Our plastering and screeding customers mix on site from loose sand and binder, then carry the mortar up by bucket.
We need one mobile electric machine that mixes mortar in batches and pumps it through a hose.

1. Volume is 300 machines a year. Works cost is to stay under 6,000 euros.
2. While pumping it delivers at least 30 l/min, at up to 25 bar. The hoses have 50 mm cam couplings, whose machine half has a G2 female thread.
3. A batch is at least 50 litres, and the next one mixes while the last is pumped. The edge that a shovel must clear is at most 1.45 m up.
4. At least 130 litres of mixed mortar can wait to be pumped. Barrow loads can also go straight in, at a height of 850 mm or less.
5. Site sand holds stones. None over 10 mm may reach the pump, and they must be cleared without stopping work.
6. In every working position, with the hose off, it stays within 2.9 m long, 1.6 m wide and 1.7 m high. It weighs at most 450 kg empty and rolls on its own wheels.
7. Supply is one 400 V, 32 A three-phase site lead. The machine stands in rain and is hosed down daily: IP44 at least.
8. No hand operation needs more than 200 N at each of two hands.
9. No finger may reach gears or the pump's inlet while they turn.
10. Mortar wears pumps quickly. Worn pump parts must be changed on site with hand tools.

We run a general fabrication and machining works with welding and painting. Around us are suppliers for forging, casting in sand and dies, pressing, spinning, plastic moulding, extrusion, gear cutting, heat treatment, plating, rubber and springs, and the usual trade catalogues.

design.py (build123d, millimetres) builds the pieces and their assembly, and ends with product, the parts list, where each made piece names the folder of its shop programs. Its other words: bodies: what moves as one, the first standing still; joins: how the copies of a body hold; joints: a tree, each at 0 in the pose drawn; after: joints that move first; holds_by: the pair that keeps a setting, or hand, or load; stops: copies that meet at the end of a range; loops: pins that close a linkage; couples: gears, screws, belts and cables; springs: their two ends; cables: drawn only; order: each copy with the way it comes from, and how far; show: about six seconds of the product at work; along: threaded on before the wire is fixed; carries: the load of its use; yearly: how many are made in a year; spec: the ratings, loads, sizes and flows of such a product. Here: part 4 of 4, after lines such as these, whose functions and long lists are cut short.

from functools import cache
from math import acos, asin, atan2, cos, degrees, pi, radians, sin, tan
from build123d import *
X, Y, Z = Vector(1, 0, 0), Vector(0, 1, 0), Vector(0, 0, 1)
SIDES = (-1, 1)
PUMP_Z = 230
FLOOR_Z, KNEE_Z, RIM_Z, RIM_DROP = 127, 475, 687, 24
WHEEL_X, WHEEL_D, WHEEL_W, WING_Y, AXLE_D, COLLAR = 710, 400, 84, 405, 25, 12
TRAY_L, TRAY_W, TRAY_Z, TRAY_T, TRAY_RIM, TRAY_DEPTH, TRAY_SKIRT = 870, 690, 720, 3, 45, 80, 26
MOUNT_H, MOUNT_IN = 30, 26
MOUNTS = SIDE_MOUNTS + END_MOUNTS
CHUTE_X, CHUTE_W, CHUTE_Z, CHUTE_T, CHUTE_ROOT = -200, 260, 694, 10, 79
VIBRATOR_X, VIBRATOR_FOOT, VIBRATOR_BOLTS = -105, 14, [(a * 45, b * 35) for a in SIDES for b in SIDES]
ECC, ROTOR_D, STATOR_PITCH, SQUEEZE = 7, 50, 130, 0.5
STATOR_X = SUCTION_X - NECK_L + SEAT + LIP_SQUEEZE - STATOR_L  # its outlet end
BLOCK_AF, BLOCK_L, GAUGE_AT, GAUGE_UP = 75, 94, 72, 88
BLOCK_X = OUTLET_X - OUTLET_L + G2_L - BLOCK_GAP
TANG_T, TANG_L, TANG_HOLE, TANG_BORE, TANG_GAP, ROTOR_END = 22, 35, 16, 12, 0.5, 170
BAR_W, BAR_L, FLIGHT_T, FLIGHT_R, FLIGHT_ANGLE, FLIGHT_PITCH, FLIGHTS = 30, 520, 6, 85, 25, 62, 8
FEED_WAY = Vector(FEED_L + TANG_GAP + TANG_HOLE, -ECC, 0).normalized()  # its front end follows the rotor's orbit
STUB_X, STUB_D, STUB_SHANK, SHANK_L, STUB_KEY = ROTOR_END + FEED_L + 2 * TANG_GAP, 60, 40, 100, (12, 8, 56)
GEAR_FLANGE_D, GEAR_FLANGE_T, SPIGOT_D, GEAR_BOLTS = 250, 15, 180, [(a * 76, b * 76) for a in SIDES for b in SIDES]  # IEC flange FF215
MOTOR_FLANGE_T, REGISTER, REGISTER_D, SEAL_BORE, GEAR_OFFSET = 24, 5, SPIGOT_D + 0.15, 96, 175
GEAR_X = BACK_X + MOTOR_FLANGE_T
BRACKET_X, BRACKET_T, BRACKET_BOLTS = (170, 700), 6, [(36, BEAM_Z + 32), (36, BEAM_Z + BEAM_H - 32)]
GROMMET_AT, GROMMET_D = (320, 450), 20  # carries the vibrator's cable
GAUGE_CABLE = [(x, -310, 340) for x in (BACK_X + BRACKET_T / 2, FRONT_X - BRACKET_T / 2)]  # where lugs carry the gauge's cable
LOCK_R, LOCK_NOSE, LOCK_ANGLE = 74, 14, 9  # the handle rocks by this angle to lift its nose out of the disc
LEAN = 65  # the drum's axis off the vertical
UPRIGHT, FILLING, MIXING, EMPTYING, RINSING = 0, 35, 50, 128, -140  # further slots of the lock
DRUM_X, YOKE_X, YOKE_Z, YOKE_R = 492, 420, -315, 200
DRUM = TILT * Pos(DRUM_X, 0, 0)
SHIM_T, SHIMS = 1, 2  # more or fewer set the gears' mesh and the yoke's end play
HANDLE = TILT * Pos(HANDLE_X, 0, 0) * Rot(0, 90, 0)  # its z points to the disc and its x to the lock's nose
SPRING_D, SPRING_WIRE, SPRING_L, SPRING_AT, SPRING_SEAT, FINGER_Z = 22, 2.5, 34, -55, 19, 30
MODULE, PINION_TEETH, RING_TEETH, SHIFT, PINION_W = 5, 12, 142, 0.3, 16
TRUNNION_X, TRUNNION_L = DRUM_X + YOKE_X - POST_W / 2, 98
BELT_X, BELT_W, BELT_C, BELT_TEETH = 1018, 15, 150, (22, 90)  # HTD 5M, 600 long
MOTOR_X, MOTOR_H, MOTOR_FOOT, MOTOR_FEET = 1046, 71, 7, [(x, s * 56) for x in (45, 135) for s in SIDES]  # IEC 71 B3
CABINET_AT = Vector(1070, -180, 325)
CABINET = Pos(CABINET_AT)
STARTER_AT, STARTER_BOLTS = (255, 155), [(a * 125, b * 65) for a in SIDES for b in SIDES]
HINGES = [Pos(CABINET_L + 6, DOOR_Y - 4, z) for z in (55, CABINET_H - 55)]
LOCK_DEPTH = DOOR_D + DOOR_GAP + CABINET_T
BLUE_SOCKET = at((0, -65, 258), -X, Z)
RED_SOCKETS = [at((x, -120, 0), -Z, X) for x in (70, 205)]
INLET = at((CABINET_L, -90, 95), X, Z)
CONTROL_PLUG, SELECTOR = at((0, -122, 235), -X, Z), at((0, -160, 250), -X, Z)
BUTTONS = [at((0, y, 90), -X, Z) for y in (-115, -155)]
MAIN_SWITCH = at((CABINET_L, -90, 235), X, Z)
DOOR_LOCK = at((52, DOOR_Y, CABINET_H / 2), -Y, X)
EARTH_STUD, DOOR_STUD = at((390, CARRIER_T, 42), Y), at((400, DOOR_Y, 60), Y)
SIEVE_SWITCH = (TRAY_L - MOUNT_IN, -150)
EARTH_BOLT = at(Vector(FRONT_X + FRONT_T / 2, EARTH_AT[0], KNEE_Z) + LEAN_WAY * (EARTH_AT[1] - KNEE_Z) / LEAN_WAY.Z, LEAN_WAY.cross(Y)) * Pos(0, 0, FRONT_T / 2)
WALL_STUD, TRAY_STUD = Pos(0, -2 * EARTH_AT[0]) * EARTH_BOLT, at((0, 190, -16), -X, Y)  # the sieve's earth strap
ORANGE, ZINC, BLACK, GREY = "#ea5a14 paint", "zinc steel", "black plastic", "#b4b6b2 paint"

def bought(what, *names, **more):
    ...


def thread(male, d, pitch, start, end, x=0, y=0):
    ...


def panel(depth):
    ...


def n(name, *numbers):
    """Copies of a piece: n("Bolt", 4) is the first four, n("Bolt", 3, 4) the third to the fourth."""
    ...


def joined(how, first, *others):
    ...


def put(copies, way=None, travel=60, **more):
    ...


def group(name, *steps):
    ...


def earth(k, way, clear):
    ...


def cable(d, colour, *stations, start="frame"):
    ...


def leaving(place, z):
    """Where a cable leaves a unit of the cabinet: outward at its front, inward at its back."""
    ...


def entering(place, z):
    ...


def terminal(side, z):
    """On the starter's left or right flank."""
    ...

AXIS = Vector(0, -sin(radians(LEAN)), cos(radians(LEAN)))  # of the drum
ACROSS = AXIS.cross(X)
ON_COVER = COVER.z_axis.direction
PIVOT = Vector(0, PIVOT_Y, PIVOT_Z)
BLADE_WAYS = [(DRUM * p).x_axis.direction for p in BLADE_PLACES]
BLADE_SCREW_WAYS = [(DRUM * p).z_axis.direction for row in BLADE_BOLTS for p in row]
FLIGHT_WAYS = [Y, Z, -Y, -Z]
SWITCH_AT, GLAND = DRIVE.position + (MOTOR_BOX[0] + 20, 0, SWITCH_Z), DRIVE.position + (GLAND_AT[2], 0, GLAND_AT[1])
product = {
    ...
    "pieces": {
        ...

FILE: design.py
        **bought("industrial push button 22 mm, 1 NC", "Stop button", material="PA6", finish="#dcdcd4 plastic", threads=panel(35)),
        **bought("rotary cam main switch 400 V 32 A, 3-pole, 0-1, lockable", "Main switch", material="PA6", finish="yellow plastic", threads=panel(60)),
        **bought("rotary cam main switch 400 V 32 A, 3-pole, 0-1, lockable", "Main switch knob", material="PA6", finish="red plastic"),
        **bought("proximity switch M12, 24 V, range 8 mm", "Sieve switch", material="brass", finish="nickel", threads=[thread(True, 12, 1, MOUNT_H - 4, -30)]),
        **bought("cabinet hinge 180 degrees, die-cast", "Hinge body", "Hinge leaf", material="zinc", finish="black paint"),
        **bought("quarter-turn cabinet lock 22 mm", "Lock body", material="zinc", finish="chrome", threads=panel(LOCK_DEPTH - 0.1)),
        **bought("quarter-turn cabinet lock 22 mm", "Lock insert", material="zinc", finish="black paint",
                 threads=[thread(False, 6, 1, -LOCK_DEPTH - 2.8, 10 - LOCK_DEPTH)]),

        **bought("straight tongue 31 for a quarter-turn lock", "Lock tongue", material="steel", finish=ZINC),
    },
    "bodies": {
        "frame": n("Trough"),
        "near wheel": ["Wheel disc-1", "Tyre-1"],
        "far wheel": ["Wheel disc-2", "Tyre-2"],
        "drive": ["Gearmotor shaft-1", "Drive stub-1", "Stub key-1", "Stub lock washer-1", "Stub screw-1"],
        "feed shaft": ["Feed bar-1", *n("Feed head", 2), *n("Flight", FLIGHTS), *n("Rotor bolt", 2), *n("Rotor nut", 2)],
        "rotor": ["Rotor-1"],
        "yoke": [*n("Yoke arm", 2), "Yoke hub-1", "Yoke eye-1", "Trunnion-1", "Tilt shaft-1", "Eye bolt-1", "Eye nut-1", "Tilt spacer-1", "Spring arm-1",
                 "Lock spring-1", "Pinion guard-1", "Ring guard-1", "Guard stay-1", *n("Trunnion shim", SHIMS),
                 *n("Drum bearing outer", 2), *n("Pinion bearing outer", 2)],
        "handle": ["Handle hub-1", *n("Handle bow", 2), *n("Spoke", 2), "Lock arm-1", "Spring lug-1", "Handle pin-1", "Handle nut-1"],
        "drum": ["Drum bowl-1", "Drum cone-1", "Drum lip-1", "Gear guard-1", "Ring gear-1", "Drum base-1", "Spindle-1", *n("Blade", 2), *n("Blade screw", 4),
                 "Drum dome-1", *n("Spindle shim", SHIMS), *n("Screw seal", 5, 8), *n("Gear stud", 8), *n("Gear nut", 8),
                 *n("Blade nut", 4), *n("Drum bearing inner", 2), "Spacer-1", "Spindle washer-1", "Spindle nut-1"],
        "pinion": ["Pinion shaft-1", *n("Pinion bearing inner", 2), "Circlip-1", "Pinion key-1", "Pinion pulley-1", "Set screw-1"],
        "motor": ["Mixer motor shaft-1", "Motor pulley-1", "Set screw-2"],
        "door": ["Door-1", *n("Hinge leaf", 2), *n("Hinge screw", 5, 8), "Lock body-1", "Panel nut-6",
                 "Door gasket-1", "Door stud-1", "Earth washer-4", "Earth stud nut-4"],
        "latch": ["Lock insert-1", "Lock tongue-1", "Tongue bolt-1"],
        "knob": ["Main switch knob-1"],
    },
    "joins": [  # all welds are MIG
        *joined("weld", "Trough", "Front wall", "Rear wall", "Drain pipe", "Brace", *n("Bracket", 2), *n("Rod boss", 2)),
        *joined("weld", "Front wall", "Brace", *n("Rod boss", 2), "Cable lug-2"),
        *joined("weld", "Rear wall", "Rear rim", "Frame", "Cabinet carrier", *n("Stub axle", 2), "Motor flange", "Cable lug-1"),
        *joined("weld", "Stay", "Frame", "Cabinet carrier"), *joined("weld", "Frame", *n("Cover lug", 2), "Rear leg sleeve"),
        *joined("weld", "Tray back", "Tray near side", "Tray far side", *n("Chute side", 2)),
        *joined("weld", "Tray front", "Tray near side", "Tray far side", "Chute", *n("Chute side", 2)), *joined("weld", "Chute", *n("Chute side", 2)),
        *[join for piece in ("Tray near side", "Tray far side", *n("Chute side", 2)) for join in joined("weld", piece, *n("Screen bar", 3))],
        *joined("weld", "Suction plate", "Inlet neck", "Stop fork", *n("Rod boss", 3, 4)),
        *joined("weld", "Pressure flange", "Outlet neck", "Grip"),
        *joined("weld", "Feed bar", *n("Feed head", 2), *n("Flight", FLIGHTS)),
        *joined("clamp", "Clamp", "Stator casing"), *joined("weld", "Clamp", *n("Clamp bar", 2)), *joined("weld", "Clamp bar", "Clamp heel"),
        *joined("press", "Seal housing", *n("Shaft seal", 2)),
        *joined("weld", "Front post", "Beam", "Front head"), *joined("weld", "Rear post", "Beam", "Rear head"), *joined("weld", "Front head", "Index disc"),
        *joined("press", "Front head", "Front bush"), *joined("press", "Rear head", "Rear bush"),
        *joined("weld", "Leg plate-1", "Leg sleeve"), *joined("weld", "Leg plate-2", "Leg"), *joined("weld", "Leg plate-3", "Rear leg"),
        *joined("weld", "Yoke arm-1", "Yoke hub", "Trunnion", "Pinion guard"), *joined("weld", "Yoke arm-2", "Yoke hub", "Yoke eye", "Guard stay"),
        *joined("weld", "Ring guard", "Pinion guard", "Guard stay"), *joined("weld", "Tilt shaft", "Spring arm"),
        *joined("weld", "Handle hub", "Lock arm", "Spring lug", *n("Spoke", 2)), *joined("weld", "Spoke-1", "Spring lug"), *joined("weld", "Spoke-2", "Lock arm"),
        *joined("weld", "Handle bow-1", "Handle bow-2", "Spoke-1"), *joined("weld", "Handle bow-2", "Spoke-2"),
        *joined("weld", "Drum bowl", "Drum base", "Drum cone"), *joined("weld", "Drum cone", "Drum lip", "Gear guard"),
        *joined("weld", "Drum base", "Spindle"), *joined("weld", "Drum dome", "Drum bowl", "Spindle"),
        *joined("press", "Gear guard", *n("Gear stud", 8)), *joined("press", "Pinion shaft", "Pinion bearing inner"),
        *joined("weld", "Drive plate", *n("Pillar", 4)), *joined("weld", "Cabinet", "Cabinet top", "Cabinet floor"),
        *joined("weld", "Cabinet front", "Cabinet", "Cabinet top", "Cabinet floor", *n("Cabinet lip", 2)), *joined("weld", *n("Cabinet lip", 2)),
        *joined("glue", "Door", "Door gasket"), *joined("press", "Door", "Door stud"),
        # The plugs are pushed in by hand, and held by their contacts and the sockets' lids
        *joined("press", "Blue socket", "Mixer plug"), *joined("press", "Red socket-1", "Motor plug-1"), *joined("press", "Red socket-2", "Motor plug-2"),
    ],

    "joints": [
        *[{"name": name, "type": "hinge", "on": "frame", "moves": name, "at": [WHEEL_X, s * (WING_Y + COLLAR + WHEEL_W / 2), WHEEL_D / 2], "axis": Y}
          for name, s in zip(("near wheel", "far wheel"), SIDES)],
        {"name": "pump", "type": "hinge", "on": "frame", "moves": "drive", "at": [GEAR_X, 0, PUMP_Z], "axis": X},
        # Both ends of the feed shaft are loose tangs in pockets, which rock like balls but pass the torque
        {"name": "feed", "type": "ball", "on": "drive", "moves": "feed shaft", "at": [STUB_X - TANG_GAP, 0, PUMP_Z], "axis": X, "range": [-1.5, 1.5]},
        {"name": "rotor", "type": "turn-slide", "on": "frame", "moves": "rotor", "at": [STATOR_X, 2 * ECC, PUMP_Z], "axis": Y, "about": X},
        {"name": "lock", "type": "hinge", "on": "yoke", "moves": "handle", "at": HANDLE.position, "axis": ACROSS, "range": [0, LOCK_ANGLE]},
        {"name": "tilt", "type": "hinge", "on": "frame", "moves": "yoke", "at": PIVOT, "axis": X,
         "after": {"lock": LOCK_ANGLE}, "holds_by": ["Lock arm-1", "Index disc-1"]},
        {"name": "mixer motor", "type": "hinge", "on": "frame", "moves": "motor", "at": PIVOT + X * MOTOR_X - Z * BELT_C, "axis": X},
        {"name": "pinion", "type": "hinge", "on": "yoke", "moves": "pinion", "at": PIVOT + X * TRUNNION_X, "axis": X},
        {"name": "drum", "type": "hinge", "on": "yoke", "moves": "drum", "at": DRUM.position + AXIS * YOKE_Z, "axis": AXIS},
        {"name": "latch", "type": "hinge", "on": "door", "moves": "latch", "at": (CABINET * DOOR_LOCK).position, "axis": -Y, "range": [0, 90],
         "holds_by": ["Lock insert-1", "Lock body-1"]},
        {"name": "door", "type": "hinge", "on": "frame", "moves": "door", "at": (CABINET * HINGES[0]).position, "axis": Z, "range": [0, 180],
         "after": {"latch": 90}, "holds_by": "hand"},
        {"name": "main switch", "type": "hinge", "on": "frame", "moves": "knob", "at": (CABINET * MAIN_SWITCH).position, "axis": X, "range": [0, 90],
         "holds_by": ["Main switch knob-1", "Main switch-1"]},
    ],
    "stops": [
        {"joint": "lock", "at": 0, "between": ["Lock arm-1", "Index disc-1"]},
        {"joint": "lock", "at": LOCK_ANGLE, "between": ["Spring lug-1", "Spring arm-1"]},
    ],
    "loops": [  # the rotor's sections run to and fro in the stator's slot, and the feed shaft follows its orbit
        {"between": ["frame", "rotor"], "type": "slot", "at": [STATOR_X + STATOR_PITCH / 4, 0, PUMP_Z], "axis": X, "along": Z},
        {"between": ["feed shaft", "rotor"], "type": "ball", "at": [ROTOR_END - TANG_HOLE, ECC, PUMP_Z]},
    ],
    "couples": [
        {"follows": "rotor.turn", "drive": "pump", "ratio": 1, "between": ["Rotor-1", "Feed head-1"]},
        {"follows": "pinion", "drive": "mixer motor", "between": ["Pinion pulley-1", "Motor pulley-1"], "belt": "Belt-1"},
        {"follows": "drum", "drive": "pinion", "ratio": -PINION_TEETH / RING_TEETH, "between": ["Ring gear-1", "Pinion shaft-1"]},
    ],
    "springs": [{"copy": "Lock spring-1", "from": ["yoke", (HANDLE * Pos(SPRING_AT, 0, SPRING_SEAT + SPRING_L)).position],
                 "to": ["handle", (HANDLE * Pos(SPRING_AT, 0, SPRING_SEAT)).position]}],
    "cables": [  # a motor's cable holds its live cores and earth; a phase carries 15 A to the pump, 0.4 A to the vibrator and 3.6 A to the mixer
        cable(9, "black", leaving(BLUE_SOCKET, 115), ((880, -180, 600), Y), ((1050, 320, 580), (0.4, 1, 0)), ((1190, 425, 740), (0.5, 0, 1)), (SWITCH_AT - Z * 85, Z)),
        cable(9, "black", (SWITCH_AT + Z * 85, Z), (GLAND + X * 25, -X), (GLAND - X * 10, -X), (PIVOT + (MOTOR_X + 70, 0, 107 - BELT_C), -Z)),
        cable(14, "black", leaving(RED_SOCKETS[0], 140), ((1140, -225, 125), Y), ((1155, -152, 250), Z), ((1152, -150, 470), Z),
              ((GEAR_X + 300, -60, PUMP_Z + GEAR_OFFSET + 155), Y)),
        cable(10, "grey", leaving(RED_SOCKETS[1], 140), ((1200, -200, 80), Y - X), ((980, 120, 75), Y - X), ((824, 322, 350), Z * 0.3 - X),
              *[((x, *GROMMET_AT), -X) for x in BRACKET_X[::-1]], ((10, 170, 470), (-0.4, -1, 0)), ((VIBRATOR_X + 62, 0, CHUTE_Z - 120), Z)),
        cable(9, "yellow", (CABINET_AT + (-32, -122, 196), -Z), ((930, -305, 405), -X), ((848, -225, 560), Z + Y * 0.5), ((*SIEVE_SWITCH, RIM_Z - 30), Z)),
        cable(9, "yellow", (CABINET_AT + (-45, -122, 223), -X), ((965, -262, 450), -Z), ((880, -310, 340), -X), *[(p, -X) for p in GAUGE_CABLE],
              ((-560, -130, 350), -X), ((BLOCK_X - GAUGE_AT + 45, -52, PUMP_Z + BLOCK_AF / 2 + GAUGE_UP), Y)),
        cable(10, "black", leaving(INLET, -25), entering(MAIN_SWITCH, -60)),
        cable(10, "black", leaving(MAIN_SWITCH, -60), terminal(1, 50)),
        cable(4, "green yellow", leaving(INLET, -25), entering(EARTH_STUD, -16)),
        cable(4, "green yellow", ((WALL_STUD * Pos(0, 0, 4)).position, -X), ((-30, 230, 660), Z - Y), (TRAY_STUD.position + (-4, 0, TRAY_Z), X)),
        cable(4, "green yellow", leaving(DOOR_STUD, 16), (CABINET_AT + (415, -140, 150), Y), entering(EARTH_STUD, -16), start="door"),
        *[cable(6, "black", leaving(place, -depth), terminal(-1, 60 - 20 * k)) for k, (place, depth) in enumerate(
            [(BLUE_SOCKET, 25), *[(p, 35) for p in (SELECTOR, CONTROL_PLUG, *BUTTONS)], (RED_SOCKETS[0], 25)])],
        cable(6, "black", leaving(RED_SOCKETS[1], -25), (CABINET_AT + (STARTER_AT[0] - 26, -70, STARTER_AT[1] - 75), Z)),
    ],
    "carries": [{"on": ["Trough-1"], "newtons": 2800}, {"on": ["Drum bowl-1"], "newtons": 1200}, {"on": ["Screen-1"], "newtons": 550}],
    "spec": {
        "volts": 400, "watts": 8200, "ip": 44,
        "mates": [["Gauge block-1", "G2"], ["Drain pipe-1", "G2"]],
        "flows": [{"of": "mortar", "bar": 30, "in": [STATOR_X - 10, 0, PUMP_Z], "out": [BLOCK_X - BLOCK_L - 50, 0, PUMP_Z], "bore": 35}],
        "loads": [{"joint": "pump", "newton_metres": 360}, {"in": "Outlet neck-1", "bar": 30}, {"in": "Gauge block-1", "bar": 30}],
        "work": [{"drive": "mixer motor", "by": "motor", "out": "drum", "newtons": 110000, "rated": 3750}],
    },
    "order": [
        put("Trough"), put("Front wall", -X, 200), put("Rear wall", X, 300), put("Rear rim", X), put("Drain pipe", -Y, 400), put("Brace", -Y, 400),
        put("Stub axle-1", -Y), put("Stub axle-2", Y), put("Rod boss-1", -Y, 250), put("Rod boss-2", Y, 250), put("Motor flange", X),
        put(n("Bracket", 2), path=[-Z * 40, Y * 200]), put("Cabinet carrier", X), put("Frame", X), put("Stay", Y, 120), put(n("Cover lug", 2), ON_COVER),
        put("Rear leg sleeve", -Y), put("Cable lug-1", X), put("Cable lug-2", -X), put(n("Grommet", 4), X, 20),
        group("rear foot", put("Rear leg"), put("Leg plate-3", -Z)), put("@rear foot", -Z, 250), put("Height bolt-2", -Y, 70), put("Height nut-2", Y),
        *[step for k, way in ((1, -Y), (2, Y)) for step in (
            group(f"wheel {k}", put([f"Wheel disc-{k}", f"Tyre-{k}"])), put([f"@wheel {k}"], way, 130),
            *[put(f"Axle {name}-{k}", way) for name in ("washer", "lock washer", "nut")])],
        put("Drain cap", -Y), put("Earth bolt", EARTH_BOLT.z_axis.direction), put("Earth nut", -EARTH_BOLT.z_axis.direction), *earth(2, WALL_STUD.z_axis.direction, Z),

        put("Grease nipple", Z), put(["Gearmotor-1", "Gearmotor shaft-1"], X, 100),
        *[put(f"Gearmotor {name}-{k}", path=[X * 37, Y * 2 * y]) for name in ("lock washer", "bolt") for k, (_, y) in enumerate(GEAR_BOLTS, 1)],
        group("stub", put("Drive stub"), put("Stub key", Y)), put("@stub", -X, 250), put("Stub lock washer", X, 80), put("Stub screw", X, 110),
        group("seals", put("Seal housing"), put("Shaft seal-1", X), put("Shaft seal-2", X), put("Seal circlip", X)),
        put("Seal gasket", -X, 100), put("@seals", -X, 130), put(n("Screw seal", 4), -X), put(n("Seal screw", 4), -X),
        group("feed shaft", put("Feed bar"), put("Feed head-1", -FEED_WAY), put("Feed head-2", FEED_WAY),
              *[put(f"Flight-{k + 1}", FLIGHT_WAYS[k % 4]) for k in range(FLIGHTS)]),
        put("@feed shaft", -FEED_WAY, 700),
        group("suction flange", put("Suction plate"), put("Inlet neck", -X), put(n("Rod boss", 3, 4), -X), put("Stop fork", Z), put("Suction gasket", X)),
        put("@suction flange", -X), put(n("Suction lock washer", 2), -X), put(n("Suction bolt", 2), -X),
        group("clamp", put("Clamp"), put(n("Clamp bar", 2), Z), put("Clamp heel", Z)),
        group("pump", put(["Stator casing-1", "Stator lining-1"]), put("@clamp", X, 600), put(n("Clamp bolt", 5), -Y), put(n("Clamp nut", 5), Y),
              put("Rotor", X, 600, lead=STATOR_PITCH / 2, at=[0, ECC, PUMP_Z])),
        put("@pump", -X, 200), put(n("Rotor bolt", 2), path=[Z.cross(FEED_WAY) * 87, Z * 500]), put(n("Rotor nut", 2), path=[FEED_WAY.cross(Z) * 16, Z * 500]),
        put(n("Tie rod", 2), -X),
        group("pressure flange", put("Pressure flange"), put("Outlet neck", X, 100), put("Grip", Z)), put("@pressure flange", -X), put(n("Rod nut", 2), -X),
        put("Gauge block", -X), put(["Gauge-1", "Gauge guard-1"], Z), put("Pipe seal", -X), put("Hose coupling", -X),

        put(n("Rubber mount", 8), Z), *[put(f"Mount nut-{k}", path=[-Z * 30, Y * y]) for k, (_, y) in enumerate(MOUNTS, 1)],
        group("sieve switch", put("Sieve switch"), put("Sieve switch nut-1", Z)), put("@sieve switch", Z), put("Sieve switch nut-2", -Z, 35),
        group("sieve", put("Tray back"), put("Tray near side", -Y), put("Tray far side", Y), put("Tray front", -X), put("Chute", Z),
              put(n("Chute side", 2), -Z, 140), put(n("Screen bar", 3), Z, 120),
              put("Screen", Z, 120), put(n("Screen screw", 6), Z), put(n("Screen nut", 6), -Z), put("Vibrator", -Z), put(n("Vibrator screw", 4), Z),
              *[put(f"Vibrator nut-{k}", path=[-Z * 17, X * 2 * x]) for k, (x, _) in enumerate(VIBRATOR_BOLTS, 1)],
              put("Bumper", Z), put("Bumper nut", -Z, 25), *earth(3, -X, -Z)),
        put("@sieve", Z, 130), put(n("Ring lock washer", 8), Z), put(n("Ring nut", 8), Z),

        group("stand", put("Beam"), put("Front post", -X), put("Rear post", X), put(["Front head-1", "Rear head-1"], Z), put("Index disc", -X),
              put("Front bush", X), put("Rear bush", -X), put("Earth bolt-2", -Y), put("Earth nut-2", Y)),
        put("@stand", Y, 20), put(n("Beam bolt", 4), -Y, 35), put(n("Beam nut", 4), Y),
        group("foot", put("Leg"), put("Leg plate-2", -Z)),
        group("leg", put("Leg sleeve"), put("Leg plate-1", Z), put("@foot", -Z, 150), put("Height bolt", -Y, 70), put("Height nut", Y)),
        put("@leg", Y, 100), put(n("Leg bolt", 2), -Z), put(n("Leg nut", 2), Z),
        group("drive plate", put("Drive plate"), put(n("Pillar", 4), X)), put(n("Post sleeve", 2), -X), put("@drive plate", -X, 100),
        put("Motor shelf", X), put(n("Shelf bolt", 2), -X, 70), put(n("Shelf nut", 2), X),
        group("yoke", put("Yoke hub"), put("Yoke arm-1", X), put("Yoke arm-2", -X), put(["Yoke eye-1", "Trunnion-1"], AXIS),
              put("Pinion guard", -X), put("Guard stay", X), put("Ring guard", AXIS), *[put(shim, X) for shim in n("Trunnion shim", SHIMS)],
              put(["Drum bearing outer-1", "Drum bearing inner-1"], AXIS), put("Spacer", -AXIS, 100), put(["Drum bearing outer-2", "Drum bearing inner-2"], -AXIS)),
        put("@yoke", path=[-X * 38, Y * 450]), put("Tilt spacer", Z),
        group("tilt shaft", put("Tilt shaft"), put("Spring arm", AXIS)),
        put("@tilt shaft", -X, 170), put("Eye bolt", ACROSS, 100), put("Eye nut", -ACROSS),
        group("handle", put("Handle hub"), put("Spoke-1", AXIS), put("Spoke-2", -AXIS), put("Lock arm", X), put("Spring lug", X),
              put("Handle bow-1", AXIS), put("Handle bow-2", -AXIS)),
        put("Lock spring", -X), put("@handle", -X, 130), put("Handle pin", ACROSS), put("Handle nut", -ACROSS),
        group("pinion", put("Pinion shaft"), put(["Pinion bearing outer-1", "Pinion bearing inner-1"], X, 160)),
        put("@pinion", -X, 220), put(["Pinion bearing outer-2", "Pinion bearing inner-2"], X, 70),
        put("Circlip", X), put("Pinion key", -AXIS, 20), put("Pinion pulley", X), put("Set screw-1", ACROSS, 20),
        group("drum", put("Drum base"), put("Spindle", -AXIS, 130), put("Drum bowl", AXIS, 130), put("Drum dome", AXIS, 320),
              put("Drum cone", AXIS), group("gear guard", put("Gear guard"), put(n("Gear stud", 8), AXIS)), put("@gear guard", AXIS, 300), put("Drum lip", AXIS),
              put("Ring gear", -AXIS, 450), put(n("Gear nut", 8), -AXIS), *[put(shim, -AXIS, 160) for shim in n("Spindle shim", SHIMS)[::-1]],
              *[put(f"Blade-{k + 1}", path=[AXIS * 150 - way * 180, AXIS * 500]) for k, way in enumerate(BLADE_WAYS)],
              *[put(copy, way) for k, way in enumerate(BLADE_SCREW_WAYS) for copy in (f"Screw seal-{k + 5}", f"Blade screw-{k + 1}")],
              *[put(f"Blade nut-{k + 1}", path=[-way * 160, AXIS * 500]) for k, way in enumerate(BLADE_SCREW_WAYS)]),
        put("@drum", AXIS, 450), put("Spindle washer", -AXIS), put("Spindle nut", -AXIS),
        group("motor", put(["Mixer motor-1", "Mixer motor shaft-1"]), put("Motor pulley", -X), put("Set screw-2", -Y, 20)),
        put("@motor", X, 250), put(n("Motor bolt", 4), -Z), *[put(f"Motor nut-{k}", path=[Z * 10, Y * 4 * y]) for k, (_, y) in enumerate(MOTOR_FEET, 1)],
        put("Belt", in_place="wound"),  # endless: it goes over the pulleys while the motor is loose, and the shelf's slots tension it
        group("housing", put("Drive housing"), put("Cable gland", X), put("Gland nut", -X, 300), put("Mixer switch", X), put(n("Switch screw", 4), X),
              put(n("Switch nut", 4), -X, 340)),
        put("@housing", X, 350), put(n("Housing washer", 4), X), put(n("Housing screw", 4), X),

        group("cabinet", put("Cabinet"), put("Cabinet floor", -Z), put("Cabinet top", Z), put("Cabinet front", -Y), *[put(lip, -Y) for lip in n("Cabinet lip", 2)],
              put("Blue socket", -X), put(n("Red socket", 2), -Z), put("Mains inlet", X),
              put(n("Socket screw", 4), -X), put(n("Socket screw", 5, 12), -Z), put(n("Socket screw", 13, 16), X),
              put(["Control plug-1", "Direction switch-1", "Start button-1", "Stop button-1"], -X), put(["Main switch-1", "Main switch knob-1"], X, 70),
              put(n("Panel nut", 4), X), put("Panel nut-5", -X, 70)),
        put("@cabinet", -Y, 250), put("Motor starter", -Y, 220), put(n("Cabinet bolt", 4), Y, 20), put(n("Cabinet nut", 4), -Y), *earth(1, Y, -Y),
        group("door", put("Door"), put("Door stud", -Y), put("Earth washer-4", Y), put("Earth stud nut-4", Y), put("Door gasket", Y),
              put(["Lock body-1", "Lock insert-1"], -Y), put("Panel nut-6", Y), put("Lock tongue", Y), put("Tongue bolt", Y),
              put(["Hinge body-1", "Hinge leaf-1"], X), put(["Hinge body-2", "Hinge leaf-2"], X), put(n("Hinge screw", 5, 8), -Y)),
        put("@door", path=[X * 11, -Y * 100]), put(n("Hinge screw", 4), X),
        put("Mixer plug", -X, 35), put(n("Motor plug", 2), -Z, 70),
        put("Drive cover", ON_COVER, 30), put(n("Cover screw", 4), ON_COVER), put(n("Cover nut", 4), -ON_COVER, 20),
    ],

    "show": [
        {"move": {"main switch": 90}, "seconds": 0.3},
        {"move": {"mixer motor": 5400, "pump": 720}, "seconds": 1.8, "steady": True},
        {"move": {"lock": LOCK_ANGLE}, "seconds": 0.3},
        {"move": {"tilt": EMPTYING - LEAN, "mixer motor": 9000, "pump": 1200}, "seconds": 1.2, "steady": True},
        {"move": {"mixer motor": 12600, "pump": 1680}, "seconds": 1.2, "steady": True},
        {"move": {"tilt": MIXING - LEAN, "mixer motor": 16200, "pump": 2160}, "seconds": 1.2, "steady": True},
        {"move": {"lock": 0}, "seconds": 0.3},
    ],
}
